Hand-over note after the visit to the robotics clubs

The customer runs a chain of after-school robotics clubs. They own their machines, lend them to pupils from about ten years up, and pay for every repair. They want a small mecanum-wheel robot car chassis that drives ahead, sideways and turns on the spot. They would take 3,000 a year.

What they need:
- Motors, wheels and motor control included. The club adds an Arduino Nano and two plain 18650 cells (65 mm long, 7.4 V together).
- It carries 0.5 kg of cells and electronics on hard indoor floors, at 0.3 m/s or more straight ahead. It clears a 15 mm cable cover between the wheels.
- As much free space on top as possible. Pupils mount an Arduino Uno R3, a motor driver with four M3 holes on a 37 mm square, an SG90 servo, and a forward-facing ultrasonic ranger (eyes 25 mm apart, screw holes on 41 x 16.5 mm). Advanced groups add slotted speed discs to two wheels.
- It goes into a storage compartment of 230 x 220 x 110 mm and weighs no more than 550 g without cells and Nano.
- Children will hold the wheels while the motors run. That must not end in a burnt motor.
- A helper changes a worn wheel or drive in ten minutes with hand tools.
- The clubs' sign is a black cat. They want to see it at the front.

Price: they compare us with cheap hobby kits, so our works cost must stay under 16 US dollars, without cells and Nano.

Our side: we are a plastics moulding shop with a sheet laser. Our moulds open straight, without side cores, and we have nobody to drill or trim mouldings afterwards.

**Design reasoning**

**What the wheels must carry and push**

With 0.5 kg on top and a chassis of about 0.5 kg, the robot weighs 1 kg, or 9.8 N. A stiff chassis with no suspension can rock onto two diagonal wheels, so I size each corner for 4.9 N. I take floor drag as a tenth of the weight, 1 N, until we can measure it.

**Where the deck goes**

A wide deck above the wheels would give more area. But 60 mm wheels, 2 mm of air and 3 mm of sheet put its top at 65 mm, and a front plate 46.5 mm tall then reaches 111.5 mm, over the 110 mm limit. So the deck hangs between the wheels: 120 mm wide, top at 45 mm, with 8 mm of air to each wheel. The wheels stand 166 mm apart and 123 mm fore and aft, and the whole is 200 x 196 mm.

The deck is laser-cut 3 mm PETG. A moulded deck would need a large tool for only 3,000 a year, and would freeze the hole patterns, which are what the clubs will want changed. At 3 mm it weighs about 82 g; 5 mm would add about 55 g and use up the mass margin. The worst stress is at a drive bracket. There, 4.9 N at the wheel, 46.5 mm outboard, gives 228 N mm. On the 14 mm strip over the bracket, less two 3.4 mm holes, that is 6 x 228 / (7.2 x 3²) = 21 MPa. PETG yields near 50 MPa.

**The drives**

The price settles the motor: the yellow plastic "TT" gearmotor, 48:1, 200 rpm and 0.078 N m stalled at 6 V. Metal-geared motors would last longer but cost several times as much, four times over. I take the double-shaft type, whose inner end is free for a speed disc, and cut cross-shaped openings above the two front ones.

Each gearmotor bolts to a sawn aluminium bracket with two M3 x 30 screws and lock nuts, and the bracket hangs from two M3 x 8 deck screws. The gearbox rises 11.2 mm above the axle, so a deck underside at 42 mm leaves it 0.8 mm. The brackets end 18 mm above the floor.

The wheel's middle stands 25.4 mm outside the gearbox. The plastic shaft is weakest where its flats begin: 4.9 N x 24.4 mm = 120 N mm on a section modulus of about 10 mm³, or 12 MPa. Acetal yields near 65 MPa, but fatigue at that step in the turning shaft has to be worked out. The plain bores will wear, and they are replaced with the drive.

**Nine rollers, and moulds that open straight**

The rollers lie at 45 degrees on a 24 mm radius and are 12 mm thick in the middle. Ten would foul: neighbouring axes would pass 10.7 mm apart where the two radii add up to 11.5 mm. With nine they pass 12.0 mm apart against 11.4 mm. Eight would have to be 28 mm long to close the circle. Nine at 25 mm span 2 x atan(12.5 x sin 45° / 24) = 40.4 degrees each, just over the 40 needed. The rounded ends bring that to about 39, but where one roller hands over to the next the wheel is still within 0.1 mm of round.

The usual hub has slanted holes for the roller pins, which means side cores or drilling, and we have neither. I split the ABS hub at its middle plane instead. Each half has blind pockets that open along the axle, so it leaves a straight mould and closes straight over the pins. Five tapping screws hold the halves, and one thicker pilot allows only one position. Two halves in two hands, core, tyre, cap and coupling make eight simple moulds.

A roller is a polypropylene core with a TPE tyre moulded round it, turning on a greased 2 x 30 mm steel pin. With 4.9 N in the middle of a 27 mm span the pin sees 33 N mm, or 42 MPa. The hub's teeth reach out between the rollers to a radius of about 29 mm, 1 mm inside the tread. That suits hard floors only; on carpet they will drag.

An ABS coupling wedges on the shaft's flats and enters the hub with a hexagon. One 2.5 x 32 mm screw through cap, hub and coupling bites 7.8 mm into the shaft, so a wheel comes off with one screw.

**Which hand on which side**

I fit right-hand wheels on the left and left-hand wheels on the right, so a helper sorts them by side only and front and rear are interchangeable. This has a price: the rear wheels do most of the sideways work, and strafing takes 2.35 times the wheel force of the crossed layout. For 1 N of drag each rear wheel must push 0.59 N, or 0.018 N m. I allow 0.03 N m for steady running, and stall is 0.078 N m. The cells sit just behind the rear axle, which helps grip there. If strafing proves weak, swapping the two rear wheels gives the crossed layout at no cost.

**Cells, board and wires**

A bought two-cell holder lies across the rear of the deck, and its two screws also carry the driver board below on 12 mm spacers. That leaves the top in front of the holder free for the Uno and driver patterns. The board is 54 mm wide because the tips of the motor screws stand 55.2 mm apart.

The holder's leads drop through a hole in the deck to a screw terminal, then a 5 A fuse, then the rocker switch. Each motor has its own MOSFET bridge, plug and resettable fuse, which is meant to open on a jam; the program draws the board with its connectors only, so motor control isn't shown until its circuit is drawn. Motor leads pass under the gearmotor's strap, which keeps a pull off the solder.

**The cat**

The face is a second piece of the same sheet, black under its brown masking paper, with the ranger in its eyes. Two tabs stand in deck slots, and two M3 screws from below reach nuts in T-slots, so nothing is glued. The deck in front of those slots is only 2.7 mm wide, so a hard knock on the face may crack it. This stays open: the deck must reach further forward there, for which the compartment has room.

**Assembly and repair**

Drives go on their brackets, then under the deck. Switch, holder, spacers and board follow, then plugs and face. Each wheel is built in a ring jig that holds its rollers until the hub is closed, and goes on last. To change a drive, a helper pulls its plug and undoes two deck screws; an Uno on top covers those of the front right drive and comes off first. A fresh gearmotor on the old bracket, with leads and plug already fitted, also needs a spanner for two nuts and the wheel moved over.

**Check against the brief**

- Size 230 x 220 x 110 mm: met, 200 x 196 x under 92 mm.
- Mass 550 g: not yet shown. My first budget was 435 g without the driver board; added up piece by piece, the whole comes to about 500 g. The 50 g left must still take the board's undrawn parts and the protection circuit, which have to be added up.
- Payload 0.5 kg: not yet shown. Near the middle of the deck the stresses above stay under yield, but notches at the deck's screw holes, its creep under standing load and the shaft's fatigue have to be worked out. A load over one corner is to be tested. A fall from a table is not covered. Pupils will drop it, and acrylic is brittle and its splinters cut, so deck and face are black PETG sheet, which is tough and laser-cuts too. It yields near 50 MPa, still over twice the deck's 21 MPa, but being less stiff, it needs a sag test and a drop test.
- Clearance 15 mm: to be tested. The brackets leave 18 mm, but the Nano and the board's other parts hang below the driver board, whose underside is at 28.4 mm, so they may be 13.4 mm tall at most. A Nano in ordinary 8.5 mm sockets stands about 16 mm tall and would miss this, so the board needs sockets of 5 mm or less, and a Nano without upright programming pins, which would add about 4 mm.
- Speed 0.3 m/s: to be tested, as it hangs on the drag. Duty is 70 % with full cells, which gives the 6 V motors 5.9 V. Held there, it would give them 4.6 V with the cells down to 6.6 V, so 154 rpm free and about 135 rpm under 0.0075 N m, or 0.42 m/s. If a wheel really needs the 0.03 N m that I allow, it would fall to 0.24 m/s. So the Nano's program raises the duty as the cells run down, to 5.9 / 6.6 = 89 %: at 5.9 V the same load leaves 120 rpm, or 0.38 m/s.
- Sideways and turning: possible with this wheel set; force to be tested.
- Pupils' modules, speed discs and the cat: each has its holes or openings. The servo's front ear stops 3 mm behind the face plate; 6 mm further forward, the plate would cover its front screw hole. The Uno takes a nut under each of its four holes, and the front left one passes the tip of a motor screw by 0.8 mm; 4.4 mm further left, a motor's lock nut would leave no room for it. The cat is black once its paper is peeled off.
- Jammed wheels: to be tested, with one and with all four held. A resettable fuse that carries the running 0.7 A opens surely only at about 1.4 A, too close to the stalled 1.5 A. Its trip time has to be set against the motor's heating, or the board must sense the current.
- Ten-minute repair: to be tested.
- Cost: not costed, so the 16 dollars aren't shown: bought parts need quotes, and our moulding and assembly a sum. Hobby gearmotors, flat sheet and moulds without side cores serve it.

Known limits: the holder's own leads are unfused up to the board. Only the Nano's code guards the cells against deep discharge, and the Nano keeps drawing current, so the robot must be switched off after use. Either can end in a fire, so a two-cell protection circuit must sit right at the holder's contacts and cut everything off, Nano included, on a short or when a cell runs low. This need is missed: the circuit's trip current, its place and its connection between the two cells have to be worked out. The model that follows doesn't have it, and it is not released without it. Protected cells, which are longer, do not fit.

design.py (build123d, millimetres) builds the pieces and their assembly, and ends with product, the parts list, where each made piece names the folder of its shop programs. Its other words: bodies: what moves as one, the first standing still; joins: how the copies of a body hold; joints: a tree, each at 0 in the pose drawn; holds_by: the pair that keeps a setting, or hand, or load; rolls: how it runs on the floor; cables: drawn only; order: each copy with the way it comes from, and how far; show: about six seconds of the product at work; along: threaded on before the wire is fixed; carries: the load of its use; yearly: how many are made in a year; spec: the ratings, loads, sizes and flows of such a product; drives: what moves each axis; tools: tool points with their payload. Part 1 of 2:

FILE: design.py
"""Chassis: a PETG deck on four 48:1 gearmotors and four nine-roller mecanum wheels."""

import functools
from math import cos, exp, hypot, pi, radians, sin, sqrt, tan

from build123d import *

# The cat looks along -x, so the robot's left side is -y.

FOOT = (Align.CENTER, Align.CENTER, Align.MIN)
HEAD = (Align.CENTER, Align.CENTER, Align.MAX)
DRAFT, LEAD_IN = 0.6, 0.3
PLAY, PIN_PLAY, PIN_SEAT, CUT_PLAY = 0.2, 0.15, 0.1, 0.3  # moulded in moulded, moulded on a steel pin, a pin in its seat, in a laser-cut opening
GRIP, HEX_GRIP = 0.09, 0.02  # interference of the coupling: at the floor of its socket, and along its hexagon
M3, M3_CLEAR, M3_CUT, TAP_DRILL, TAP_RUNOUT = 3, 3.2, 3.4, 2.5, 1.5
NUT_FLATS, NUT_H, LOCK_NUT_H = 5.5, 2.4, 4  # ISO 4032 and ISO 10511 M3

# ---- Deck
SHEET = 3
DECK_L, DECK_W, DECK_UNDER = 200, 120, 42
DECK_TOP = DECK_UNDER + SHEET
FRONT_CORNER, REAR_CORNER = (15, 12.5), (10, 10)
WAIST_FROM, WAIST_TO, WAIST_DEPTH, WAIST_RAMP = -25, 31, 2, 5
PATTERN_D, SMALL_D = M3_CLEAR, 2.4
UNO_CORNER, UNO_HOLES = (-50.2, 40.8), [(13.97, 2.54), (15.24, 50.8), (66.04, 7.62), (66.04, 35.56)]  # Arduino Uno R3, lying across the deck
BOARD_HOLES = [*[(UNO_CORNER[0] + across, UNO_CORNER[1] - along) for along, across in UNO_HOLES],
               (-4.7, 19.4), (-14.3, 19.4), (-32.7, 19.4), (-4.7, -25.5), (-19.7, -25.5), (-32, -31.2)]
PAIRED_HOLES = [(-95.5, 38), (-83, 56), (-78.5, 32.2), (-58, 21.5), (86.7, 49.6), (89, 57)]
DRIVER_AT, DRIVER_PITCH = (32.8, 6.3), 37  # L298N module
LEAD_HOLE, LEAD_HOLE_D = (55.3, 36.5), 3.4
CROSS_AT, CROSS_STEM, CROSS_BAR, CROSS_SCREW_Y = (-58, 32), (7.5, 14.5), (17, 5.5), 14
SERVO_X, SERVO_OPENING, SERVO_PITCH = -75, (23, 12.5), 28  # SG90 servo
FACE_X, FACE_SLOT_Y = -95.7, (11, 29)
LINE_SLOT_X, LINE_SLOT_Y, SLOT_W = -83.5, (15, 35.5), 3.5
LONG_SLOT_AT, LONG_SLOT_L = (6.2, -1), 52.5
WINDOWS = [(-1.5, 48.5, 27, 5.5), (0.5, 38, 20, 5.5), (25.6, 30.4, 7, 4.5), (25.6, -18, 7, 4.5)]  # x, y, length, width
WINDOW_R = 1.2

# ---- Sensor plate, from the middle of its lower edge
FACE_CHIN, FACE_CROWN = 14, 43.5
FACE_CHEEK = [(24.3, 6), (27.2, 12.5), (29.3, 20), (30.5, 33)]
EAR_TIP, EAR_ROOT = (27.7, 47), (21, 39.5)
EYE_Z, EYE_PITCH, EYE_D, RANGER_HOLES = 24, 25, 17.5, (41, 16.5)  # HC-SR04 ranger
BROW, MOUTH = (10, 2.8), (10.3, 5)
T_SLOT_Y, T_SLOT_H, T_NUT_Z = 7, 10, 3
T_RELIEF, FACE_TAB_Y = 1, (12, 16.5)  # the tabs stand in the inner ends of the deck's front slots

# ---- Axles
WHEEL_R = 30
FRONT_X, REAR_X, WHEEL_Y = -58.5, 64.5, 83
BRACKET_Y, BRACKET_PITCH = 36.5, 8
BRACKET_L, BRACKET_T, BRACKET_H, BRACKET_THREAD = 14, 5, 24, 6.5

# ---- TT gearmotor, 48:1, bought complete: x from the shaft toward the motor, z along the shaft toward the wheel
BOX_END, BOX_FRONT, BOX_H, BOX_W, BOX_R = -11.2, 26.4, 22.4, 18.6, 4
BOX_Y = BRACKET_Y + BRACKET_T / 2 + BOX_W / 2
NECK_END, NECK_W = 34.5, 17.4
SEAM = (NECK_W - BOX_W) / 2  # the halves meet on the motor's axis
FIX_X, FIX_PITCH, FIX_D = 20.6, 17.6, 3.1  # TT gearmotor fixing
CASE_SCREW_AT, CASE_SCREW, CASE_SCREW_SINK = (24, 7.3), (1.7, 14), (3.5, 1.5)
PEG_AT, PEG_HOLE = (-8.2, 8.2), (1.5, 2)
TAB_L, TAB_W, TAB_T, TAB_HOLE = 5, 5, 2.6, 2.8
PIP_X, PIP_D, PIP_H = 11, 4, 1.8
LUG_X, LUG_L, LUG_W, LUG_H = 29.6, 3, 5, 1.9
STRAP_T, STRAP_W, STRAP_R, LOOP_W, LOOP_BAR, LOOP_END, LOOP_WINDOW = 0.9, 9.5, 4, 11.5, 1.7, 37, (5.5, 6.5)
STRAP_HOLE_X, STRAP_HOLE_D = 38.5, 2
SHAFT_D, SHAFT_FLATS, SHAFT_L, SHAFT_ROUND, SHAFT_BORE = 5.4, 3.7, 36.6, 20.6, (1.9, 10)  # TT output shaft
OUTPUT_WHEEL, OUTPUT_WHEEL_Z = (18, 2.2), 6  # drawn without teeth, and the gears before it are left out
MOTOR_D, MOTOR_FLATS, MOTOR_L, MOTOR_CAP_L, MOTOR_TAIL = 20, 15, 25, 5, (10, 2)  # 130-size motor
MOTOR_TAB_AT, MOTOR_TAB = (6.9, -21.3), (3.6, 0.3, 2)

# ---- Wheel: z along the axle from its middle
ROLLERS, ROLLER_ANGLE, ROLLER_PITCH_R, ROLLER_L = 9, 45, 24, 25
CORE_D, CORE_WAIST_D, CORE_NECK_D, COLLAR_D, COLLAR_L = 6, 6.8, 4.6, 3.4, 0.4  # pins and collars are greased with silicone grease
PIN_D, ROLLER_PIN_L, PIN_CHAMFER, ROLLER_GAP = 2, 30, 0.2, 0.6
FUNNEL_LAND, FUNNEL_SLOPE, CORE_LAND = 0.5, 6, 12
TOOTH_FACE = ROLLER_L / 2 + COLLAR_L + 0.15
HUB_FACE, HUB_RIM, HUB_BACK, RING_R, DRUM_R, HUB_DRAFT = 15, 9.8, 5.6, 14.5, 17, 1
RECESS_R, RECESS_MOUTH_R, LIP_R, LIP_DROP, LIP_SLOPE = 15.8, 16.1, 1.3, 0.4, 12
# Rows through one tooth: angle, radius of the rim, how full the face and the back are (2 is an ellipse), and the height of the swell over the pin.
# The tips stay 1 inside the tread; roller play, camber and the tyre's give take up 0.6 of that under full load.
TOOTH_ROWS = [(8, 24, 3.2, 3, 0), (13, 24.8, 2.8, 3, 0), (18, 28.4, 2.2, 2.6, 0.2), (23, 29, 2.4, 3.2, 0.7),
              (28, 28.4, 2.5, 3.6, 0.9), (33, 26.9, 2.7, 3.2, 0.7), (38, 25.3, 3, 3, 0.1), (43, 24.5, 3.2, 3, 0)]
SWELL_R, SWELL_W = 24.6, 2.6
GROOVE_R, GROOVE_W, GROOVE_TOP = 20.2, 5, 12.9  # it cores out the roots of the teeth from behind
OUTER_FLOOR, INNER_FLOOR, HUB_WALL, HUB_FILLET = 6.5, 8.5, 1.6, 0.9
HUB_SCREWS, HUB_SCREW_R, HUB_SCREW, HUB_BOSS_D, HUB_PILOT = 5, 12.4, (2.2, 9.5), 7.2, (4.6, 4)
KEY_PILOT_D, KEY_BOSS_D = 5.4, 7.8  # one pilot is thicker, so the halves close in one position only
HUB_SEAT_Z, HUB_WELL_D, HUB_RIB = 6, 4.6, 1.2
HEX_FLATS, HEX_DEPTH, HEX_BOSS_D, HEX_BOSS_Z = 7, 5.5, 10.8, 13.2
AXLE_SCREW, AXLE_CLEAR = (2.5, 32), 2.8  # it enters the shaft by 7.8
COUPLING_D, COUPLING_GAP, COUPLING_KEY = 9.5, 1.2, 1.8
CAP_D, CAP_H, CAP_RIM, CAP_WEB, CAP_BOSS_D, CAP_WELL_D, CAP_DISH = 29.6, 6.5, 1.5, 1.3, 7.6, 5.2, 1
CAP_FILLET, CAP_PILOT = 0.65, (5, 1.5)
SPOKES, SPOKE_W, FORK_W, FORK_R, FORK_ANGLE = 5, 2.6, 1.2, 7.5, 17
SPOKE_GROOVE = (2.8, 0.8, 0.6)  # length, width, depth

# ---- Supply
HOLDER_X, HOLDER_W, HOLDER_L, HOLDER_H, HOLDER_FLOOR = 78.5, 41, 76, 18, 2
HOLDER_SIDE_H, HOLDER_END, BAY_PITCH, CELL_D, CELL_Z = 14.5, 2.4, 20, 18.6, 10.5  # 18650 cells
DIVIDER_H, DIVIDER_RAMP = (13.5, 16), (29, 32.5)  # height in the middle and at the ends; where it rises
LINK_R, LINK_Z = 3.8, CELL_Z + 1  # the far spring's wire runs on through the divider and rings the other bay's eyelet
EYELET_D, EYELET_NECK, EYELET_HEAD, EYELET_RECESS = 3, 3.6, 4.4, (8, 1)
SPRING_L, SPRING_D, SPRING_TIP_D, SPRING_WIRE, SPRING_TURNS = 13, 10, 6, 0.7, 5
HOLDER_SCREW, SUNK_HEAD, SUNK_BY = (HOLDER_X - BAY_PITCH / 2, 20), 5.5, 0.3  # ISO 7046 M3, sunk below the floor that the cell lies on
SWITCH_AT, SWITCH_CUTOUT, SWITCH_BEZEL, SWITCH_DEPTH = (31.7, -27.3), (13.5, 8.5), (15, 10.5, 1.8), 10  # KCD11 rocker switch
ROCKER, ROCKER_TILT, SWITCH_PIN_PITCH, SWITCH_PIN_L = (10, 6.4), 15, 5, 5

# It hangs under the holder with its parts downward; its x is the robot's, its y the opposite
SPACER_L, SPACER_FLATS = 12, 4.7
BOARD_X, BOARD_L, BOARD_W, BOARD_T, BOARD_R = 69, 60, 54, 1.6, 2
BOARD_Z = DECK_UNDER - SPACER_L
BOARD_SCREWS = [(HOLDER_SCREW[0] - BOARD_X, side * HOLDER_SCREW[1]) for side in (1, -1)]
SOCKET_Y = {"supply": 21, "rear left": 10, "front left": 1.5, "front right": -7, "rear right": -15.5}
# width, height, mouth ahead of the pins, pin pitch, pin, drill
XH = (7.4, 6.1, 9.2, 2.5, 0.64, 1.0)  # JST XH, side entry
VH = (7.9, 8.5, 13.4, 3.96, 1.14, 1.7)  # JST VH, side entry
LATCH_AT, LATCH_L, LATCH_H = 1.5, 1.6, 0.45
SERIES = {name: VH if name == "supply" else XH for name in SOCKET_Y}
SOCKET_AT = {name: (SERIES[name][2] - BOARD_L / 2, y) for name, y in SOCKET_Y.items()}
# Phoenix PT 1,5/2-3,5-H screw terminal: width, depth, height; its mouths lie so far ahead of its pins
TERMINAL, TERMINAL_MOUTH, TERMINAL_PITCH, TERMINAL_DRILL, TERMINAL_WIRE_Z = (7, 7.6, 9), 4.5, 3.5, 1.2, 3.4
TERMINAL_AT = (-10, BOARD_W / 2 - TERMINAL_MOUTH)


def both(x, y):
    return [(x, y), (x, -y)]


def cored(diameter, narrow, wide):
    """A moulded hole on the z axis: that diameter at height narrow, and opening with the draft toward height wide."""
    depth = abs(wide - narrow)
    return Solid.make_cone(diameter / 2, diameter / 2 + depth * tan(radians(DRAFT)), depth, Plane((0, 0, narrow), z_dir=(0, 0, wide - narrow)))


def pocket(outline, depth, angle, radius):
    """A moulded pocket from the outline at its mouth to a floor at that depth along z, with draft and a rounded foot."""
    mouth = Plane(outline.center(), z_dir=(0, 0, depth))
    with BuildPart() as room:
        extrude(outline, abs(depth), dir=mouth.z_dir)
        draft(faces().sort_by(Axis.Z)[1:-1], mouth, angle)
        fillet(edges().group_by(Axis(mouth.origin, mouth.z_dir))[-1], radius)
    return room.part


def lead_in(diameter, z, inward):
    """The chamfer at the mouth of a bore on the z axis."""
    return Solid.make_cone(diameter / 2 + LEAD_IN, diameter / 2 - LEAD_IN, 2 * LEAD_IN, Plane((0, 0, z), z_dir=(0, 0, inward)))


# ================================================================ Frame

@functools.cache
def make_deck():
    x, y = DECK_L / 2, DECK_W / 2
    side = [(-x, y - FRONT_CORNER[1]), (-x + FRONT_CORNER[0], y), (WAIST_FROM - WAIST_RAMP, y), (WAIST_FROM, y - WAIST_DEPTH),
            (WAIST_TO, y - WAIST_DEPTH), (WAIST_TO + WAIST_RAMP, y), (x - REAR_CORNER[0], y), (x, y - REAR_CORNER[1])]
    with BuildPart() as deck:
        with BuildSketch():
            Polygon(*[(u, -v) for u, v in side], *side[::-1], align=None)
            fillet(vertices(), 1)
            with Locations(*BOARD_HOLES, *[p for hole in PAIRED_HOLES for p in both(*hole)]):
                Circle(PATTERN_D / 2, mode=Mode.SUBTRACT)
            with Locations(DRIVER_AT), GridLocations(DRIVER_PITCH, DRIVER_PITCH, 2, 2):
                Circle(PATTERN_D / 2, mode=Mode.SUBTRACT)
            with Locations(*both(FRONT_X + FIX_X, BRACKET_Y), *both(REAR_X - FIX_X, BRACKET_Y)), GridLocations(BRACKET_PITCH, 0, 2, 1):
                Circle(M3_CUT / 2, mode=Mode.SUBTRACT)
            with Locations(*both(*HOLDER_SCREW), *both(FACE_X, T_SLOT_Y)):
                Circle(M3_CUT / 2, mode=Mode.SUBTRACT)
            with Locations(*both(*LEAD_HOLE)):
                Circle(LEAD_HOLE_D / 2, mode=Mode.SUBTRACT)
            # Openings for encoder discs and their light barriers
            with Locations(*both(*CROSS_AT)):
                Rectangle(*CROSS_STEM, mode=Mode.SUBTRACT)
                Rectangle(*CROSS_BAR, mode=Mode.SUBTRACT)
            with Locations(*both(CROSS_AT[0], CROSS_SCREW_Y)):
                Circle(SMALL_D / 2, mode=Mode.SUBTRACT)
            with Locations((SERVO_X, 0)):
                Rectangle(*SERVO_OPENING, mode=Mode.SUBTRACT)
                with GridLocations(SERVO_PITCH, 0, 2, 1):
                    Circle(SMALL_D / 2, mode=Mode.SUBTRACT)
            for at, (near, far), width in ((FACE_X, FACE_SLOT_Y, M3_CLEAR), (LINE_SLOT_X, LINE_SLOT_Y, SLOT_W)):
                with Locations(*both(at, (near + far) / 2)):
                    RectangleRounded(width, far - near, WINDOW_R, mode=Mode.SUBTRACT)
            with Locations(LONG_SLOT_AT):
                RectangleRounded(SLOT_W, LONG_SLOT_L, WINDOW_R, mode=Mode.SUBTRACT)
            for u, v, length, width in WINDOWS:
                with Locations((u, v)):
                    RectangleRounded(length, width, WINDOW_R, mode=Mode.SUBTRACT)
            with Locations(SWITCH_AT):
                Rectangle(*SWITCH_CUTOUT, mode=Mode.SUBTRACT)
        extrude(amount=SHEET)
    return deck.part


@functools.cache
def make_sensor_plate():
    with BuildPart() as plate:
        with BuildSketch():
            with BuildLine():
                Line((0, 0), (FACE_CHIN, 0))
                TangentArc((FACE_CHIN, 0), FACE_CHEEK[0], tangent=(1, 0))
                ThreePointArc(*FACE_CHEEK[:3])
                ThreePointArc(*FACE_CHEEK[2:4], EAR_TIP)
                Line(EAR_TIP, EAR_ROOT)
                TangentArc((0, FACE_CROWN), EAR_ROOT, tangent=(1, 0))
                mirror(about=Plane.YZ)
            make_face()
            fillet([v for v in vertices() if abs(v.Y - EAR_TIP[1]) < 0.01], 0.5)
            fillet([v for v in vertices() if abs(v.Y - EAR_ROOT[1]) < 0.01], 2)
            with GridLocations(sum(FACE_TAB_Y), 0, 2, 1):
                Rectangle(FACE_TAB_Y[1] - FACE_TAB_Y[0], 2 * SHEET)
            chamfer(vertices().group_by(Axis.Y)[0], 0.5)
            with Locations((0, EYE_Z)):
                with GridLocations(EYE_PITCH, 0, 2, 1):
                    Circle(EYE_D / 2, mode=Mode.SUBTRACT)
                with GridLocations(*RANGER_HOLES, 2, 2):
                    Circle(SMALL_D / 2, mode=Mode.SUBTRACT)
            for size, way in ((BROW, 1), (MOUTH, -1)):
                with Locations((0, EYE_Z + way * RANGER_HOLES[1] / 2)):
                    RectangleRounded(*size, WINDOW_R, mode=Mode.SUBTRACT)
            # T-slots for ISO 4032 M3 nuts, with round reliefs where the ledges end
            with GridLocations(2 * T_SLOT_Y, 0, 2, 1):
                Rectangle(M3_CUT, T_SLOT_H, align=(Align.CENTER, Align.MIN), mode=Mode.SUBTRACT)
                with Locations((0, T_NUT_Z)):
                    Rectangle(NUT_FLATS + CUT_PLAY, NUT_H + CUT_PLAY, align=(Align.CENTER, Align.MIN), mode=Mode.SUBTRACT)
                    SlotOverall(NUT_FLATS + CUT_PLAY + T_RELIEF, T_RELIEF, align=(Align.CENTER, Align.MIN), mode=Mode.SUBTRACT)
        extrude(amount=SHEET)
    return plate.part


@functools.cache
def make_bracket():
    """Its top face lies against the deck"""
    with BuildPart() as bracket:
        Box(BRACKET_L, BRACKET_T, BRACKET_H, align=HEAD)
        with Locations(Plane.XZ), Locations((0, WHEEL_R - DECK_UNDER)), GridLocations(0, FIX_PITCH, 1, 2):
            Hole(M3_CLEAR / 2)
        with GridLocations(BRACKET_PITCH, 0, 2, 1):
            Cylinder(M3 / 2, BRACKET_THREAD, align=HEAD, mode=Mode.SUBTRACT)
            Cylinder(TAP_DRILL / 2, BRACKET_THREAD + TAP_RUNOUT, align=HEAD, mode=Mode.SUBTRACT)
    return bracket.part


# ================================================================ Gearmotor

def shaft_section(play, z=0):
    """The double flat of the TT output shaft."""
    with BuildSketch(Plane.XY.offset(z)) as section:
        Circle((SHAFT_D + play) / 2)
        Rectangle(2 * SHAFT_D, SHAFT_FLATS + play, mode=Mode.INTERSECT)
    return section.sketch


def motor_section(diameter, flats, plane):
    with BuildSketch(plane) as section:
        Circle(diameter / 2)
        Rectangle(2 * diameter, flats, mode=Mode.INTERSECT)
    return section.sketch


def motor_plane(x):
    return Plane.YZ.offset(x).shift_origin((x, 0, SEAM))


@functools.cache
def make_output_gear():
    with BuildPart() as gear:
        extrude(shaft_section(0), SHAFT_L / 2, both=True)
        chamfer([e for e in edges() if abs(e.center().Z) > SHAFT_L / 2 - 0.01], LEAD_IN)
        Cylinder(SHAFT_D / 2, SHAFT_ROUND)
        with Locations((0, 0, OUTPUT_WHEEL_Z)):
            Cylinder(OUTPUT_WHEEL[0] / 2, OUTPUT_WHEEL[1])
        with Locations(Plane.XY.offset(SHAFT_L / 2), (-Plane.XY).offset(SHAFT_L / 2)):
            Cylinder(SHAFT_BORE[0] / 2, SHAFT_BORE[1], align=HEAD, mode=Mode.SUBTRACT)
    return gear.part


def box_outline(inset, front):
    with BuildSketch(Plane.XY.offset(SEAM)) as outline:
        with Locations((BOX_END + inset, 0)):
            Rectangle(front - BOX_END - inset, BOX_H - 2 * inset, align=(Align.MIN, Align.CENTER))
        fillet(vertices().group_by(Axis.X)[0], BOX_R - inset)
    return outline.sketch


def gearbox_half(way):
    """What case (way -1) and cover (way 1) share: shell, motor neck, strap lug, shaft bore, peg holes and screw holes."""
    depth, flat = BOX_W / 2 - way * SEAM, SEAM + way * NECK_W / 2
    with BuildPart() as half:
        extrude(motor_section(BOX_H - 0.1, NECK_W, motor_plane(BOX_FRONT - 1)), NECK_END - BOX_FRONT + 1)
        extrude(box_outline(-1, NECK_END), depth + 1, dir=(0, 0, way), taper=DRAFT, mode=Mode.INTERSECT)
        extrude(box_outline(0, BOX_FRONT), depth, dir=(0, 0, way), taper=DRAFT)
        with BuildSketch(Plane.XZ):
            Polygon(*[(LUG_X + x, flat + way * z) for x, z in ((0, 0), (LUG_L, 0), (LUG_L / 2, LUG_H), (0, LUG_H))][::way], align=None)
        extrude(amount=LUG_W / 2, both=True)
        extrude(motor_section(MOTOR_D + PLAY, MOTOR_FLATS + PLAY, motor_plane(BOX_FRONT)), MOTOR_L, mode=Mode.SUBTRACT)
        Hole((SHAFT_D + PLAY) / 2)
        with Locations(*both(FIX_X, FIX_PITCH / 2)):
            Hole(FIX_D / 2)
        with Locations(*both(*CASE_SCREW_AT)):
            Hole(CASE_SCREW[0] / 2)
        with Locations(*[(*p, way * BOX_W / 2) for p in both(*PEG_AT)]):
            Cylinder(PEG_HOLE[0] / 2, 2 * PEG_HOLE[1], mode=Mode.SUBTRACT)
    return half.part


@functools.cache
def make_gear_case():
    with BuildPart() as case:
        add(gearbox_half(-1))
        with Locations((BOX_END + 0.5, 0, SEAM)):
            Box(TAB_L + 0.5, TAB_W, TAB_T, align=(Align.MAX, Align.CENTER, Align.MAX))
        with Locations((BOX_END - TAB_L / 2, 0)):
            Hole(TAB_HOLE / 2)
    return case.part


@functools.cache
def make_gear_cover():
    with BuildPart() as cover:
        add(gearbox_half(1))
        with Locations((PIP_X, 0, BOX_W / 2)):
            Cylinder(PIP_D / 2, PIP_H, align=FOOT)
        fillet(edges().sort_by(Axis.Z)[-1], 0.4)
        with Locations((0, 0, OUTPUT_WHEEL_Z)):
            Cylinder(OUTPUT_WHEEL[0] / 2 + 0.5, OUTPUT_WHEEL[1] + PLAY, mode=Mode.SUBTRACT)
        with Locations(*[(*p, BOX_W / 2) for p in both(*CASE_SCREW_AT)]):
            Cylinder(CASE_SCREW_SINK[0] / 2, CASE_SCREW_SINK[1], align=HEAD, mode=Mode.SUBTRACT)
    return cover.part


STRAP_END = BOX_FRONT + MOTOR_L + MOTOR_TAIL[1]


def strap_outline(grow):
    """The inside of the strap, grown outward."""
    half = lambda x: NECK_W / 2 + grow - (x - NECK_END) * tan(radians(DRAFT))
    end = STRAP_END + grow
    with BuildSketch(Plane.XZ) as outline:
        Polygon((0, -half(0)), (end, -half(end)), (end, half(end)), (0, half(0)), align=None)
        fillet(vertices().group_by(Axis.X)[-1], STRAP_R + grow)
    return outline.sketch


@functools.cache
def make_motor_strap():
    """A U round the motor's tail, with a loop over each lug; z = 0 is the motor's axis."""
    start, lean = LUG_X - LOOP_BAR, tan(radians(DRAFT))
    taper = lambda x0, x1, half, at: [(x, way * (half - (x - at) * lean)) for x, way in ((x0, -1), (x1, -1), (x1, 1), (x0, 1))]
    with BuildPart() as strap:
        extrude(strap_outline(STRAP_T), LOOP_W, both=True)
        extrude(strap_outline(0), LOOP_W, both=True, mode=Mode.SUBTRACT)
        with BuildSketch():
            Polygon(*taper(start, LOOP_END, LOOP_W / 2, start), align=None)
            fillet(vertices().group_by(Axis.X)[-1], 0.8)
            Polygon(*taper(start, STRAP_END + 2, STRAP_W / 2, STRAP_END), align=None)
            with Locations((LUG_X, 0)):
                RectangleRounded(*LOOP_WINDOW, 0.5, align=(Align.MIN, Align.CENTER), mode=Mode.SUBTRACT)
            with Locations((STRAP_HOLE_X, 0)):
                Circle(STRAP_HOLE_D / 2, mode=Mode.SUBTRACT)
        extrude(amount=NECK_W, both=True, mode=Mode.INTERSECT)
    return strap.part


# The 130 motor: its shaft points along +z from the front face

@functools.cache
def make_motor_can():
    with BuildPart() as can:
        extrude(motor_section(MOTOR_D, MOTOR_FLATS, Plane.XY), MOTOR_CAP_L - MOTOR_L)
        fillet(edges().group_by(Axis.Z)[-1], 0.6)
        with Locations((0, 0, MOTOR_CAP_L - MOTOR_L)), GridLocations(MOTOR_D, 0, 2, 1):
            Box(2, 4, 3, align=FOOT, mode=Mode.SUBTRACT)
    return can.part


@functools.cache
def make_motor_cap():
    with BuildPart() as cap:
        extrude(motor_section(MOTOR_D, MOTOR_FLATS, Plane.XY.offset(-MOTOR_L)), MOTOR_CAP_L)
        fillet(edges().group_by(Axis.Z)[0], 0.6)
        with Locations((0, 0, -MOTOR_L)):
            Cylinder(MOTOR_TAIL[0] / 2, MOTOR_TAIL[1], align=HEAD)
        with Locations((0, 0, MOTOR_CAP_L - MOTOR_L)), GridLocations(MOTOR_D - 1.3, 0, 2, 1):
            Box(0.7, 4, 3, align=FOOT)
    return cap.part


@functools.cache
def make_motor_tab():
    with BuildPart() as tab:
        with BuildSketch(Plane.XZ):
            RectangleRounded(MOTOR_TAB[0], MOTOR_TAB[2], 0.6)
            Circle(0.45, mode=Mode.SUBTRACT)
        extrude(amount=MOTOR_TAB[1])
    return tab.part


# ================================================================ Wheel

def roller_radius(along):
    """The barrel that gives the wheel a round outline."""
    lean = sin(radians(ROLLER_ANGLE))
    reach = hypot(ROLLER_PITCH_R, along * lean)
    return (WHEEL_R - reach) / sqrt(1 - (along * lean ** 2 / reach) ** 2)


def roller_place(hand):
    """The roller on +x, with its axis as z; hand 1 winds like a right-hand thread."""
    return Pos(ROLLER_PITCH_R, 0, 0) * Rot(-hand * ROLLER_ANGLE, 0, 0)


def core_outline():
    end, collar = ROLLER_L / 2 - 1.2, ROLLER_L / 2 + COLLAR_L
    half = [(CORE_WAIST_D / 2, 0), (CORE_D / 2, end), (CORE_NECK_D / 2, end), (CORE_NECK_D / 2, ROLLER_L / 2), (COLLAR_D / 2, collar), (0, collar)]
    with BuildSketch(Plane.XZ) as outline:
        Polygon(*half, *[(r, -z) for r, z in half[:0:-1]], align=None)
    return outline.sketch


@functools.cache
def make_roller_core():
    """Its shoulders lock the tyre on; it runs on a straight land, and only the ends of its bore have draft"""
    with BuildPart() as core:
        revolve(core_outline(), Axis.Z)
        Hole((PIN_D + PIN_PLAY) / 2)
        add([cored(PIN_D + PIN_PLAY, way * CORE_LAND / 2, way * TOOTH_FACE) for way in (1, -1)], mode=Mode.SUBTRACT)
    return core.part


@functools.cache
def make_roller_tyre():
    end = ROLLER_L / 2
    with BuildPart() as tyre:
        with BuildSketch(Plane.XZ):
            with BuildLine():
                barrel = ThreePointArc(*[(roller_radius(z), z) for z in (-end, 0, end)])
                Polyline(barrel @ 1, (0, end), (0, -end), barrel @ 0)
            make_face()
            fillet(vertices().group_by(Axis.X)[-1], 0.6)
        revolve(axis=Axis.Z)
        revolve(core_outline(), Axis.Z, mode=Mode.SUBTRACT)
    return tyre.part


def ring_point(row, sweep):
    """A point of the ring's section at one of TOOTH_ROWS; sweep runs from 90 degrees on the face over 0 on the rim to -90 on the back."""
    angle, rim, face, back, swell = row
    full, height = (face, HUB_FACE - HUB_RIM) if sweep > 0 else (back, HUB_RIM - HUB_BACK)
    out, up = cos(radians(sweep)), sin(radians(sweep))
    reach = (abs(out) ** full + abs(up) ** full) ** (-1 / full)
    radius = RING_R + (rim - RING_R) * reach * out
    rise = swell * max(up, 0) * exp(-((radius - SWELL_R) / SWELL_W) ** 2)
    return Vector(radius, 0, HUB_RIM + height * reach * up + rise).rotate(Axis.Z, angle)


@functools.cache
def toothed_ring():
    """The crowned ring of a right-hand hub half, which runs out into nine flat saw teeth."""
    rows = [(k * 360 / ROLLERS + angle, *sizes) for k in range(ROLLERS) for angle, *sizes in TOOTH_ROWS]
    turns = [row[0] for row in rows] + [rows[0][0] + 360]
    loops = [Edge.make_spline([ring_point(row, sweep) for row in rows], periodic=True, parameters=turns) for sweep in range(90, -91, -10)]
    return Solid.make_loft([Wire([loop]) for loop in loops])


def trough_section(along, radius, slope=DRAFT, land=0):
    """A half circle round the roller's axis, open toward the other hub half; past a straight land its sides lean out by slope."""
    depth = ROLLER_L / 3
    side = [(radius, 0), *([(radius + land * tan(radians(DRAFT)), land)] if land else []), (radius + (depth - land) * tan(radians(slope)), depth)]
    with BuildSketch(Plane(roller_place(1)).offset(along)) as section:
        with BuildLine():
            ThreePointArc((-radius, 0), (0, -radius), (radius, 0))
            Polyline(*side, *[(-x, y) for x, y in side[::-1]])
        make_face()
    return section.sketch.face()


@functools.cache
def roller_room():
    """Room for one half of a roller. Its end is the steep flank of a tooth, and its side the long flank of the one before."""
    with BuildPart() as room:
        loft([trough_section(along, roller_radius(along) + ROLLER_GAP) for along in (1, TOOTH_FACE / 2, TOOTH_FACE)])
    return room.part


@functools.cache
def pin_pocket():
    """The blind seat of a pin's end, behind the roller's end face. It opens along the axle, so the half leaves a straight mould
    and closes straight over the pins; each pin is then shut in between the seats and end walls of its two pockets"""
    slant, end = radians(ROLLER_ANGLE), ROLLER_PIN_L / 2
    wall = (end - PIN_CHAMFER) * sin(slant) + PIN_D / 2 * cos(slant) + PIN_SEAT / 2
    level = (end - PIN_CHAMFER) * cos(slant) - PIN_D / 2 * sin(slant) - FUNNEL_LAND
    with BuildPart() as seat:
        extrude(trough_section(TOOTH_FACE - 1, (PIN_D + PIN_SEAT) / 2, FUNNEL_SLOPE, FUNNEL_LAND), end + PIN_SEAT - TOOTH_FACE + 1, dir=(0, sin(slant), cos(slant)))
        with BuildSketch(Plane.YZ):
            Polygon((wall + level * tan(radians(FUNNEL_SLOPE)), 0), (WHEEL_R, 0), (WHEEL_R, HUB_FACE),
                    (wall - (HUB_FACE - level) * tan(radians(DRAFT)), HUB_FACE), (wall + 0.01, level), align=None)
        extrude(amount=WHEEL_R, mode=Mode.SUBTRACT)
    return seat.part


def groove_outline():
    """The outside of the drum, running on into the groove behind the teeth."""
    inside, outside, spring = GROOVE_R - GROOVE_W / 2, GROOVE_R + GROOVE_W / 2, GROOVE_TOP - GROOVE_W / 2
    with BuildSketch(Plane.XZ) as outline:
        with BuildLine():
            ThreePointArc((inside, spring), (GROOVE_R, GROOVE_TOP), (outside, spring))
            Polyline((outside, spring), (outside + spring * tan(radians(HUB_DRAFT)), 0), (DRUM_R, 0), (inside, spring))
        make_face()
    return outline.sketch


def recess_outline(floor):
    """The recess, whose rounded lip runs out into the face on a shallow slope."""
    mouth, run = HUB_FACE - LIP_DROP, 2 * LIP_DROP / tan(radians(LIP_SLOPE))
    with BuildSketch(Plane.XZ) as outline:
        Polygon((0, floor), (RECESS_R, floor), (RECESS_MOUTH_R, mouth), (RECESS_MOUTH_R + run, HUB_FACE + LIP_DROP), (0, HUB_FACE + LIP_DROP), align=None)
        fillet(vertices().sort_by_distance((RECESS_MOUTH_R, mouth))[0], LIP_R)
        fillet(vertices().sort_by_distance((RECESS_R, floor))[0], HUB_FILLET)
    return outline.sketch


def hub_hollows(floor):
    """What lies under the floor, between the drum, five screw bosses, five ribs and the centre post."""
    with BuildSketch() as hollows:
        Circle(DRUM_R - HUB_WALL)
        with PolarLocations(HUB_SCREW_R, HUB_SCREWS):
            Circle(HUB_BOSS_D / 2, mode=Mode.SUBTRACT)
        with Locations((HUB_SCREW_R, 0)):
            Circle(KEY_BOSS_D / 2, mode=Mode.SUBTRACT)
        with PolarLocations(HUB_SCREW_R / 2, HUB_SCREWS):
            Rectangle(HUB_SCREW_R, HUB_RIB, mode=Mode.SUBTRACT)
        Circle(HUB_BOSS_D / 2, mode=Mode.SUBTRACT)
        fillet(vertices(), HUB_FILLET + 0.3)
    return [pocket(outline, floor - HUB_WALL, HUB_DRAFT, HUB_FILLET) for outline in hollows.faces()]


def hub_blank(floor):
    """Ring, drum and floor of a hub half; drum, bosses, ribs and post meet the other half at z = 0."""
    with BuildPart() as blank:
        Cylinder(GROOVE_R, HUB_RIM, align=FOOT)
        add(toothed_ring())
        for outline in (groove_outline(), recess_outline(floor)):
            revolve(outline, Axis.Z, mode=Mode.SUBTRACT)
        add(hub_hollows(floor), mode=Mode.SUBTRACT)
    return blank.part


def pilots():
    """Place and diameter of each pilot; the first is the key."""
    return [(Rot(Z=k * 360 / HUB_SCREWS) * Pos(HUB_SCREW_R, 0), HUB_PILOT[0] if k else KEY_PILOT_D) for k in range(HUB_SCREWS)]


@functools.cache
def outer_hub_blank():
    with BuildPart() as hub:
        add(hub_blank(OUTER_FLOOR))
        for place, diameter in pilots():
            with Locations(place):
                Cone(diameter / 2 - HUB_PILOT[1] * tan(radians(DRAFT)), diameter / 2, HUB_PILOT[1], align=HEAD)
        chamfer(edges().group_by(Axis.Z)[0], LEAD_IN)
        with PolarLocations(HUB_SCREW_R, HUB_SCREWS):
            add(cored(0.73 * HUB_SCREW[0], OUTER_FLOOR, -HUB_PILOT[1]), mode=Mode.SUBTRACT)
        seat = OUTER_FLOOR - CAP_PILOT[1] - PLAY
        add([cored(AXLE_CLEAR, seat, 0), cored(CAP_PILOT[0] + PLAY, seat, OUTER_FLOOR), lead_in(CAP_PILOT[0] + PLAY, OUTER_FLOOR, -1)], mode=Mode.SUBTRACT)
    return hub.part


@functools.cache
def inner_hub_blank():
    with BuildPart() as hub:
        add(hub_blank(INNER_FLOOR))
        with Locations((0, 0, INNER_FLOOR)):
            Cone(HEX_BOSS_D / 2 + 0.15, HEX_BOSS_D / 2, HEX_BOSS_Z - INNER_FLOOR, align=FOOT)
        fillet(edges(Select.LAST).filter_by(GeomType.CIRCLE).sort_by(Axis.Z)[0], HUB_FILLET)
        with BuildSketch(Plane.XY.offset(HEX_BOSS_Z)):
            RegularPolygon((HEX_FLATS - HEX_GRIP) / 2, 6, major_radius=False)
        extrude(amount=-HEX_DEPTH, taper=DRAFT, mode=Mode.SUBTRACT)
        with BuildSketch(Plane.XY.offset(HEX_BOSS_Z)):
            RegularPolygon(HEX_FLATS / 2 + LEAD_IN, 6, major_radius=False)
        extrude(amount=-2 * LEAD_IN, taper=45, mode=Mode.SUBTRACT)
        for place, diameter in pilots():
            with Locations(place):
                add([cored(diameter + PLAY - 0.1, HUB_PILOT[1] + PLAY, 0), lead_in(diameter + PLAY, 0, 1)], mode=Mode.SUBTRACT)
        with PolarLocations(HUB_SCREW_R, HUB_SCREWS):
            Hole((HUB_SCREW[0] + PLAY) / 2)
            add(cored(HUB_WELL_D, HUB_SEAT_Z, INNER_FLOOR), mode=Mode.SUBTRACT)
        add(cored(AXLE_CLEAR, INNER_FLOOR, 0), mode=Mode.SUBTRACT)
    return hub.part


def hub_half(blank):
    with BuildPart() as hub:
        add(blank)
        with PolarLocations(0, ROLLERS):
            for room in (roller_room(), pin_pocket()):
                add(room, mode=Mode.SUBTRACT)
    return hub.part


@functools.cache
def make_outer_hub_rh():
    return hub_half(outer_hub_blank())


@functools.cache
def make_inner_hub_rh():
    return hub_half(inner_hub_blank())


@functools.cache
def make_outer_hub_lh():
    with BuildPart() as hub:
        add(make_outer_hub_rh())
        mirror(about=Plane.XZ, mode=Mode.REPLACE)
    return hub.part


@functools.cache
def make_inner_hub_lh():
    with BuildPart() as hub:
        add(make_inner_hub_rh())
        mirror(about=Plane.XZ, mode=Mode.REPLACE)
    return hub.part


def cap_openings():
    """What lies between the rim, the boss and the five forked spokes."""
    inside = CAP_D / 2 - CAP_RIM
    arm = Vector(CAP_D / 2, 0).rotate(Axis.Z, FORK_ANGLE) - Vector(FORK_R - 0.5, 0.4)
    with BuildSketch() as spoke:
        Rectangle(FORK_R, SPOKE_W, align=(Align.MIN, Align.CENTER))
        with Locations(Location((FORK_R - 0.5, 0.4), Vector(1, 0).get_signed_angle(arm, Vector(0, 0, 1)))):
            Rectangle(arm.length, FORK_W, align=(Align.MIN, Align.CENTER))
        mirror(about=Plane.XZ)
    with BuildSketch(Plane.XY.offset(CAP_H)) as openings:
        Circle(inside)
        Circle(CAP_BOSS_D / 2, mode=Mode.SUBTRACT)
        with PolarLocations(0, SPOKES):
            add(spoke.sketch, mode=Mode.SUBTRACT)
        fillet(vertices(), CAP_FILLET + 0.15)
    return openings.sketch


@functools.cache
def make_hub_cap():
    with BuildPart() as cap:
        with BuildSketch(Plane.XZ):
            Polygon((0, 0), (CAP_D / 2 + 0.2, 0), (CAP_D / 2, CAP_H), (CAP_D / 2 - CAP_RIM - 0.5, CAP_H), (CAP_BOSS_D / 2 + 0.5, CAP_H - CAP_DISH), (0, CAP_H - CAP_DISH), align=None)
            fillet(vertices().group_by(Axis.Y)[-1].sort_by(Axis.X)[-1], 0.5)
        revolve(axis=Axis.Z)
        Cone(CAP_PILOT[0] / 2 - 0.05, CAP_PILOT[0] / 2, CAP_PILOT[1], align=HEAD)
        add([pocket(opening, CAP_WEB - CAP_H, DRAFT, CAP_FILLET) for opening in cap_openings().faces()], mode=Mode.SUBTRACT)
        with BuildSketch():
            with PolarLocations(8, SPOKES, start_angle=180 / SPOKES):
                Trapezoid(4.4, 4, 75, rotation=90)
            with PolarLocations(11.3, SPOKES):
                Trapezoid(2.4, 1.8, 66, rotation=90)
        extrude(amount=CAP_WEB + CAP_FILLET, mode=Mode.SUBTRACT)
        with BuildSketch(Plane.XY.offset(CAP_H - CAP_DISH - SPOKE_GROOVE[2])):
            with PolarLocations((CAP_BOSS_D / 2 + FORK_R) / 2, SPOKES):
                SlotOverall(*SPOKE_GROOVE[:2])
        extrude(amount=CAP_H, mode=Mode.SUBTRACT)
        with Locations((0, 0, CAP_H)):
            CounterBoreHole(AXLE_CLEAR / 2, CAP_WELL_D / 2, CAP_H - CAP_WEB)
    return cap.part


COUPLING_Z = BOX_W / 2 + COUPLING_GAP  # from the middle of the gearbox
COUPLING_L = WHEEL_Y - BOX_Y - HEX_BOSS_Z - COUPLING_Z
SOCKET_DEPTH = SHAFT_L / 2 - COUPLING_Z


@functools.cache
def make_coupling():
    """The socket wedges on the TT shaft, so no play works on the axle screw; the hexagon is a light push fit in the inner hub, clamped at its shoulder"""
    with BuildPart() as coupling:
        Cone(COUPLING_D / 2 - 0.15, COUPLING_D / 2, COUPLING_L, align=FOOT)
        chamfer(edges().sort_by(Axis.Z)[0], 0.4)
        with BuildSketch(Plane.XY.offset(COUPLING_L)):
            RegularPolygon(HEX_FLATS / 2, 6, major_radius=False)
        extrude(amount=HEX_DEPTH - 0.3, taper=DRAFT)
        chamfer(edges().group_by(Axis.Z)[-1], 0.4)
        extrude(shaft_section(2 * SOCKET_DEPTH * tan(radians(DRAFT)) - GRIP), SOCKET_DEPTH, taper=DRAFT, mode=Mode.SUBTRACT)
        loft([shaft_section(2 * (LEAD_IN - z), z).face() for z in (0, 2 * LEAD_IN)], ruled=True, mode=Mode.SUBTRACT)
        with BuildSketch():
            Rectangle(COUPLING_KEY, SHAFT_D + PLAY)
        extrude(amount=SOCKET_DEPTH, taper=DRAFT, mode=Mode.SUBTRACT)
        add(cored(AXLE_CLEAR, SOCKET_DEPTH, COUPLING_L + HEX_DEPTH), mode=Mode.SUBTRACT)
    return coupling.part


# ================================================================ Supply and driver

@functools.cache
def make_cell_holder():
    inside = HOLDER_L - 2 * HOLDER_END
    with BuildPart() as holder:
        Box(HOLDER_W, HOLDER_L, HOLDER_H, align=FOOT)
        fillet(edges().filter_by(Axis.Y).group_by(Axis.Z)[-1], 4)
        with BuildSketch(Plane.XZ):
            with Locations((0, HOLDER_FLOOR)), GridLocations(BAY_PITCH - 0.4, 0, 2, 1):
                RectangleRounded(CELL_D, 2 * HOLDER_H, 4, align=(Align.CENTER, Align.MIN))
            with Locations((0, HOLDER_SIDE_H)), GridLocations(HOLDER_W, 0, 2, 1):
                Rectangle(BAY_PITCH, HOLDER_H, align=(Align.CENTER, Align.MIN))
        extrude(amount=inside / 2, both=True, mode=Mode.SUBTRACT)
        # The divider's dipped edge, and the link's way through it
        with BuildSketch(Plane.YZ):
            crest = [*zip(DIVIDER_RAMP, DIVIDER_H), (inside / 2, DIVIDER_H[1]), (inside / 2, HOLDER_H)]
            Polygon(*crest, *[(-y, z) for y, z in crest[::-1]], align=None)
            with Locations((inside / 2, LINK_Z)):
                Rectangle(2 * SPRING_WIRE, 3 * SPRING_WIRE, align=(Align.MAX, Align.CENTER))
        extrude(amount=BAY_PITCH / 4, both=True, mode=Mode.SUBTRACT)
        # Finger notches, and reliefs that let the side walls spring
        with BuildSketch(Plane.YZ):
            with Locations((0, HOLDER_SIDE_H)):
                Trapezoid(21, 4, 70, rotation=180, align=Align.CENTER)
                with GridLocations(inside - 3, 0, 2, 1):
                    RectangleRounded(3, 4, 1)
        notches = extrude(amount=HOLDER_W, both=True, mode=Mode.PRIVATE)
        add(notches - Box(BAY_PITCH, HOLDER_L, 4 * HOLDER_H, mode=Mode.PRIVATE), mode=Mode.SUBTRACT)
        for end in (Plane.XZ, Plane.XZ.rotated((0, 0, 180))):
            with Locations(end.offset(HOLDER_L / 2)), Locations((0, CELL_Z)), GridLocations(BAY_PITCH, 0, 2, 1):
                CounterBoreHole(EYELET_D / 2, EYELET_RECESS[0] / 2, EYELET_RECESS[1], HOLDER_END)
        with Locations((0, -HOLDER_L / 2, 0)):
            Box(1.8, 2 * (HOLDER_END + 3), CELL_Z + 1.5, align=FOOT, mode=Mode.SUBTRACT)
        with Locations(*[(x - HOLDER_X, y, HOLDER_FLOOR) for x, y in both(*HOLDER_SCREW)]):
            CounterSinkHole(M3_CLEAR / 2, SUNK_HEAD / 2 + SUNK_BY, counter_sink_angle=90)
    return holder.part


@functools.cache
def make_holder_eyelet():
    """z = 0 is the inside of the end wall."""
    wall = HOLDER_END - EYELET_RECESS[1]
    with BuildPart() as eyelet:
        with BuildSketch(Plane.XZ):
            Polygon((0.9, 1.4), (2, 1.4), (2.6, 1), (3.2, 1), (3.2, SPRING_WIRE), (EYELET_NECK / 2, SPRING_WIRE), (EYELET_NECK / 2, 0), (EYELET_D / 2, 0),
                    (EYELET_D / 2, -wall), (EYELET_HEAD / 2, -wall), (EYELET_HEAD / 2 - 0.3, -wall - 0.6), (0.9, -wall - 0.6), align=None)
        revolve(axis=Axis.Z)
    return eyelet.part


@functools.cache
def make_holder_spring():
    """A conical coil; its first turn lies flat and winds in under the eyelet's flange."""
    neck, base, tip = (EYELET_NECK + SPRING_WIRE) / 2, (SPRING_D - SPRING_WIRE) / 2, (SPRING_TIP_D - SPRING_WIRE) / 2
    radius = lambda turn: base + (base - neck) * turn if turn < 0 else base + (tip - base) * turn / SPRING_TURNS
    height = lambda turn: SPRING_WIRE / 2 + (SPRING_L - SPRING_WIRE) * max(turn, 0) / SPRING_TURNS
    turns = [k / 12 for k in range(-12, 12 * SPRING_TURNS + 1)]
    with BuildPart() as spring:
        with BuildLine() as coil:
            Spline([(radius(n) * cos(2 * pi * n), radius(n) * sin(2 * pi * n), height(n)) for n in turns])
        with BuildSketch(Plane(coil.line @ 0, z_dir=coil.line % 0)):
            Circle(SPRING_WIRE / 2)
        sweep(path=coil.line)
    return spring.part


@functools.cache
def make_switch_body():
    with BuildPart() as body:
        with BuildSketch():
            RectangleRounded(*SWITCH_BEZEL[:2], 0.5)
        extrude(amount=SWITCH_BEZEL[2], taper=12)
        Box(SWITCH_CUTOUT[0] - CUT_PLAY, SWITCH_CUTOUT[1] - CUT_PLAY, SWITCH_DEPTH, align=HEAD)
        with Locations((0, 0, -2.1)):
            Box(ROCKER[0] + 0.6, ROCKER[1] + 0.3, 6, align=FOOT, mode=Mode.SUBTRACT)
        with Locations(Plane.XZ):
            Cylinder(0.75, ROCKER[1] + 1.5, mode=Mode.SUBTRACT)
        # Snap tabs
        with BuildSketch(Plane.XZ):
            with Locations((SWITCH_CUTOUT[0] / 2, -SHEET)):
                Polygon((-0.2, 0), (-0.2, -4), (0.5, 0), align=None)
            mirror(about=Plane.YZ)
        extrude(amount=2, both=True)
    return body.part


@functools.cache
def make_switch_rocker():
    """About its pivot, in mid travel."""
    half = ROCKER[0] / 2
    with BuildPart() as rocker:
        with BuildSketch(Plane.XZ):
            Polygon((-half + 1, -1), (half - 1, -1), (half, 1), (half - 1.6, 4.3), (0, 3.3), (-half + 1.6, 4.3), (-half, 1), align=None)
        extrude(amount=ROCKER[1] / 2, both=True)
        with Locations(Plane.XZ):
            Cylinder(0.7, ROCKER[1] + 1.3)
    return rocker.part


@functools.cache
def make_switch_pin():
    with BuildPart() as pin:
        Box(0.5, 2.8, SWITCH_PIN_L, align=HEAD)
        with Locations(Plane.YZ), Locations((0, 1.5 - SWITCH_PIN_L)):
            Hole(0.6)
    return pin.part


@functools.cache
def make_driver_board():
    with BuildPart() as board:
        with BuildSketch():
            RectangleRounded(BOARD_L, BOARD_W, BOARD_R)
            with Locations(*BOARD_SCREWS):
                Circle(M3_CLEAR / 2, mode=Mode.SUBTRACT)
            for name, at in SOCKET_AT.items():
                *_, pitch, pin, drill = SERIES[name]
                with Locations(at), GridLocations(0, pitch, 1, 2):
                    Circle(drill / 2, mode=Mode.SUBTRACT)
            with Locations(TERMINAL_AT), GridLocations(TERMINAL_PITCH, 0, 2, 1):
                Circle(TERMINAL_DRILL / 2, mode=Mode.SUBTRACT)
        extrude(amount=BOARD_T)
    return board.part


@functools.cache
def make_supply_terminal():
    """It stands on z = 0 with its pins on y = 0 and its mouths toward +y; its slotted screws lie in wells."""
    width, depth, height = TERMINAL
    with BuildPart() as terminal:
        with Locations((0, TERMINAL_MOUTH)):
            Box(width, depth, height, align=(Align.CENTER, Align.MAX, Align.MIN))
        chamfer(edges().filter_by(Axis.X).group_by(Axis.Z)[-1], 1.2)
        with GridLocations(TERMINAL_PITCH, 0, 2, 1):
            Cylinder(TERMINAL_DRILL / 2 - 0.15, 3.4, align=HEAD)
            with Locations((0, 0, height)):
                Cylinder(1.45, 1, align=HEAD, mode=Mode.SUBTRACT)
                Box(0.5, 2.6, 1.6, align=HEAD, mode=Mode.SUBTRACT)
            with Locations((0, TERMINAL_MOUTH, TERMINAL_WIRE_Z)):
                Box(2.4, TERMINAL_MOUTH, 2.6, align=(Align.CENTER, Align.MAX, Align.CENTER), mode=Mode.SUBTRACT)
    return terminal.part


def plug_outline(series, play):
    """A plug's section, with the rib that keys it."""
    width, height, mouth = series[:3]
    with BuildSketch(Plane.YZ.offset(-2)) as outline:
        with Locations((0, height / 2)):
            Rectangle(width - 1.7 + play, height - 2 + play)
            Rectangle(1.6 + play, height / 2 - 0.4 + play / 2, align=(Align.CENTER, Align.MIN))
    return outline.sketch


def socket(series):
    """It stands on z = 0 with its pins on x = 0 and its mouth toward -x."""
    width, height, mouth, pitch, pin, drill = series
    with BuildPart() as body:
        with Locations((1, 0)):
            Box(mouth + 1, width, height, align=(Align.MAX, Align.CENTER, Align.MIN))
        extrude(plug_outline(series, 0.1), -mouth, mode=Mode.SUBTRACT)
        with Locations((LATCH_AT - mouth, 0, height)):
            Box(LATCH_L + 0.3, width - 1.6, 1, align=(Align.MIN, Align.CENTER, Align.MAX), mode=Mode.SUBTRACT)
        with GridLocations(0, pitch, 1, 2):
            Box(pin, pin, 3.4, align=HEAD)
    return body.part


def plug(series):
    """Its lock ramp catches in the window of the socket's roof."""
    width, height, mouth = series[:3]
    with BuildPart() as body:
        extrude(plug_outline(series, 0), -mouth)
        with BuildSketch(Plane.XZ):
            with Locations((LATCH_AT + 0.05 - mouth, height - 1)):
                Polygon((0, 0), (LATCH_L, 0), (0.2, LATCH_H), align=None)
        extrude(amount=width / 2 - 1, both=True)
    return body.part


@functools.cache
def make_motor_socket():
    return socket(XH)


@functools.cache
def make_motor_plug():
    return plug(XH)


@functools.cache
def make_supply_socket():
    return socket(VH)


@functools.cache
def make_supply_plug():
    return plug(VH)


# ================================================================ Standard parts

def recessed_screw(outline, top, d):
    """A screw turned from its half outline, with a cross recess."""
    with BuildPart() as screw:
        with BuildSketch(Plane.XZ):
            add(outline)
        revolve(axis=Axis.Z)
        for plane in (Plane.XZ, Plane.YZ):
            with BuildSketch(plane):
                Polygon((-0.55 * d, top), (-0.12 * d, top - 0.55 * d), (0.12 * d, top - 0.55 * d), (0.55 * d, top), align=None)
            extrude(amount=0.11 * d, both=True, mode=Mode.SUBTRACT)
    return screw.part


@functools.cache
def pan_screw(d, length, tapping=False):
    """ISO 7045, or a pointed tapping screw."""
    head, high = (0.95 * d, 0.83 * d) if tapping else (5.6 / 2, 2.4)
    tip = (0.1 * d, 0.8 * d) if tapping else (0.38 * d, 0.12 * d)
    with BuildSketch() as outline:
        with BuildLine():
            shank = Polyline((0.55 * head, high), (0, high), (0, -length), (tip[0], -length), (d / 2, tip[1] - length), (d / 2, 0), (head, 0), (head, 0.42 * high))
            RadiusArc(shank @ 1, shank @ 0, -0.7 * high)
        make_face()
    return recessed_screw(outline.sketch, high, d)


@functools.cache
def countersunk_screw(length):
    """ISO 7046 M3."""
    with BuildSketch() as outline:
        Polygon((0, 0), (0, -length), (M3 / 2 - 0.3, -length), (M3 / 2, 0.3 - length), (M3 / 2, (M3 - SUNK_HEAD) / 2), (SUNK_HEAD / 2, 0), align=None)
    return recessed_screw(outline.sketch, 0, M3)


@functools.cache
def hexagon(flats, length):
    """A nut or spacer, tapped M3."""
    with BuildPart() as nut:
        with BuildSketch():
            RegularPolygon(flats / 2, 6, major_radius=False)
        extrude(amount=length)
        with BuildSketch(Plane.XZ):
            Polygon((M3 / 2, 0), (flats / 2 - 0.05, 0), (flats / 2 + 0.6, 0.4), (flats / 2 + 0.6, length - 0.4), (flats / 2 - 0.05, length), (M3 / 2, length), align=None)
        revolve(axis=Axis.Z, mode=Mode.INTERSECT)
    return nut.part


@functools.cache
def lock_nut():
    """ISO 10511 M3."""
    with BuildPart() as nut:
        add(hexagon(NUT_FLATS, NUT_H))
        with Locations((0, 0, NUT_H)):
            Cone(2.6, 2.2, LOCK_NUT_H - NUT_H, align=FOOT)
        Hole(M3 / 2)
    return nut.part


@functools.cache
def dowel(length):
    """ISO 2338."""
    with BuildPart() as pin:
        Cylinder(PIN_D / 2, length, align=FOOT)
        chamfer(edges().filter_by(GeomType.CIRCLE), PIN_CHAMFER)
    return pin.part

# ================================================================ Places

# name: axle x, side, turn of the output shaft, turn of the cap on its wheel
CORNERS = {"front left": (FRONT_X, -1, -5, 50), "rear left": (REAR_X, -1, -5, 31), "front right": (FRONT_X, 1, -79, 0), "rear right": (REAR_X, 1, -3, 0)}


class Corner:
    """Where the pieces of one drive lie."""

    def __init__(self, name, x, side, turn, cap_turn):
        self.name, self.side, self.inward = name, side, 1 if x < 0 else -1
        self.box = Location(Plane((x, side * BOX_Y, WHEEL_R), x_dir=(self.inward, 0, 0), z_dir=(0, side, 0)))
        self.output = self.box * Rot(Z=turn)
        self.motor = self.box * Location(Plane((BOX_FRONT, 0, SEAM), x_dir=(0, -1, 0), z_dir=(-1, 0, 0)))
        self.tabs = [self.motor * Pos(way * MOTOR_TAB_AT[0], -MOTOR_FLATS / 2, MOTOR_TAB_AT[1]) for way in (1, -1)]
        self.bracket = Pos(x + self.inward * FIX_X, side * BRACKET_Y, DECK_UNDER)
        self.wheel = self.output * Pos(0, 0, WHEEL_Y - BOX_Y)
        self.inner = self.wheel * Rot(X=180)
        self.cap = self.wheel * Pos(0, 0, OUTER_FLOOR) * Rot(Z=cap_turn)
        self.rollers = [self.wheel * Rot(Z=k * 360 / ROLLERS) * roller_place(-side) for k in range(ROLLERS)]


DRIVES = [Corner(name, *corner) for name, corner in CORNERS.items()]
# Right-hand wheels run on the left side and left-hand wheels on the right. For v ahead, s to the left and a turn w, with a half the wheelbase
# and b half the track, the rims run at: front left v - s - w(a + b), rear left v - s + w(a - b), front right v + s + w(a + b), rear right v + s - w(a - b).
# It thus strafes with 2.35 times the wheel force of the crossed layout, which swapping the two rear wheels gives.
LEFT, RIGHT = DRIVES[:2], DRIVES[2:]
FACE = Location(Plane((FACE_X - SHEET / 2, 0, DECK_TOP), x_dir=(0, 1, 0), z_dir=(1, 0, 0)))
HOLDER = Pos(HOLDER_X, 0, DECK_TOP)
# The contacts: front bay left and right, rear bay left and right
CONTACTS = [HOLDER * Pos(bay * BAY_PITCH / 2, end * (HOLDER_L / 2 - HOLDER_END), CELL_Z) * Rot(X=90 * end) for bay in (-1, 1) for end in (-1, 1)]
SWITCH = Pos(*SWITCH_AT, DECK_TOP)
SWITCH_PINS = [SWITCH * Pos(x, 0, -SWITCH_DEPTH) for x in (0, SWITCH_PIN_PITCH)]
BOARD = Pos(BOARD_X, 0, BOARD_Z) * Rot(X=180)
SOCKETS = {name: BOARD * Pos(*at, BOARD_T) for name, at in SOCKET_AT.items()}
INLET = BOARD * Pos(*TERMINAL_AT, BOARD_T)

if __name__ == "__main__":
    nut = hexagon(NUT_FLATS, NUT_H)
    assembly = Compound(children=[
        Pos(0, 0, DECK_UNDER) * make_deck(),  # Deck-1
        FACE * make_sensor_plate(),  # Sensor plate-1
        *[Pos(x, y, DECK_TOP + T_NUT_Z) * nut for x, y in both(FACE_X, T_SLOT_Y)],  # Plate nut
        *[Pos(x, y, DECK_UNDER) * Rot(X=180) * pan_screw(M3, 10) for x, y in both(FACE_X, T_SLOT_Y)],  # Plate screw
        *[d.bracket * make_bracket() for d in DRIVES],  # Motor bracket
        *[d.bracket * Pos(way * BRACKET_PITCH / 2, 0, SHEET) * pan_screw(M3, 8) for d in DRIVES for way in (1, -1)],  # Deck screw
        *[d.box * Pos(x, y, BOX_W / 2) * pan_screw(M3, 30) for d in DRIVES for x, y in both(FIX_X, FIX_PITCH / 2)],  # Motor screw
        *[d.box * Pos(x, y, -BOX_W / 2 - BRACKET_T) * Rot(X=180) * lock_nut() for d in DRIVES for x, y in both(FIX_X, FIX_PITCH / 2)],  # Motor nut
        *[d.box * make_gear_case() for d in DRIVES],  # Gear case
        *[d.box * make_gear_cover() for d in DRIVES],  # Gear cover
        *[d.box * Pos(x, y, BOX_W / 2 - CASE_SCREW_SINK[1]) * pan_screw(*CASE_SCREW, True) for d in DRIVES for x, y in both(*CASE_SCREW_AT)],  # Case screw
        *[d.motor * make_motor_can() for d in DRIVES],  # Motor can
        *[d.motor * make_motor_cap() for d in DRIVES],  # Motor end cap
        *[tab * make_motor_tab() for d in DRIVES for tab in d.tabs],  # Motor tab
        *[d.box * Pos(0, 0, SEAM) * make_motor_strap() for d in DRIVES],  # Motor strap
        *[d.output * make_output_gear() for d in DRIVES],  # Output gear
        *[d.output * Pos(0, 0, COUPLING_Z) * make_coupling() for d in DRIVES],  # Coupling
        *[d.wheel * make_outer_hub_rh() for d in LEFT],  # Outer hub RH
        *[d.inner * make_inner_hub_rh() for d in LEFT],  # Inner hub RH
        *[d.wheel * make_outer_hub_lh() for d in RIGHT],  # Outer hub LH
        *[d.inner * make_inner_hub_lh() for d in RIGHT],  # Inner hub LH
        *[d.inner * Rot(Z=k * 360 / HUB_SCREWS) * Pos(HUB_SCREW_R, 0, HUB_SEAT_Z) * pan_screw(*HUB_SCREW, True) for d in DRIVES for k in range(HUB_SCREWS)],  # Hub screw
        *[roller * Pos(0, 0, -ROLLER_PIN_L / 2) * dowel(ROLLER_PIN_L) for d in DRIVES for roller in d.rollers],  # Roller pin
        *[roller * make_roller_core() for d in DRIVES for roller in d.rollers],  # Roller core
        *[roller * make_roller_tyre() for d in DRIVES for roller in d.rollers],  # Roller tyre
        *[d.cap * make_hub_cap() for d in DRIVES],  # Hub cap
        *[d.cap * Pos(0, 0, CAP_WEB) * pan_screw(*AXLE_SCREW, True) for d in DRIVES],  # Axle screw
        HOLDER * make_cell_holder(),  # Cell holder-1
        *[contact * make_holder_eyelet() for contact in CONTACTS],  # Holder eyelet
        *[contact * make_holder_spring() for contact in CONTACTS[::3]],  # Holder spring
        *[Pos(x, y, DECK_TOP + HOLDER_FLOOR - SUNK_BY) * countersunk_screw(10) for x, y in both(*HOLDER_SCREW)],  # Holder screw
        *[Pos(x, y, BOARD_Z) * hexagon(SPACER_FLATS, SPACER_L) for x, y in both(*HOLDER_SCREW)],  # Spacer
        SWITCH * make_switch_body(),  # Switch body-1
        SWITCH * Rot(Y=ROCKER_TILT) * make_switch_rocker(),  # Switch rocker-1
        *[pin * make_switch_pin() for pin in SWITCH_PINS],  # Switch pin
        BOARD * make_driver_board(),  # Driver board-1
        *[BOARD * Pos(x, y, BOARD_T) * pan_screw(M3, 6) for x, y in BOARD_SCREWS],  # Board screw
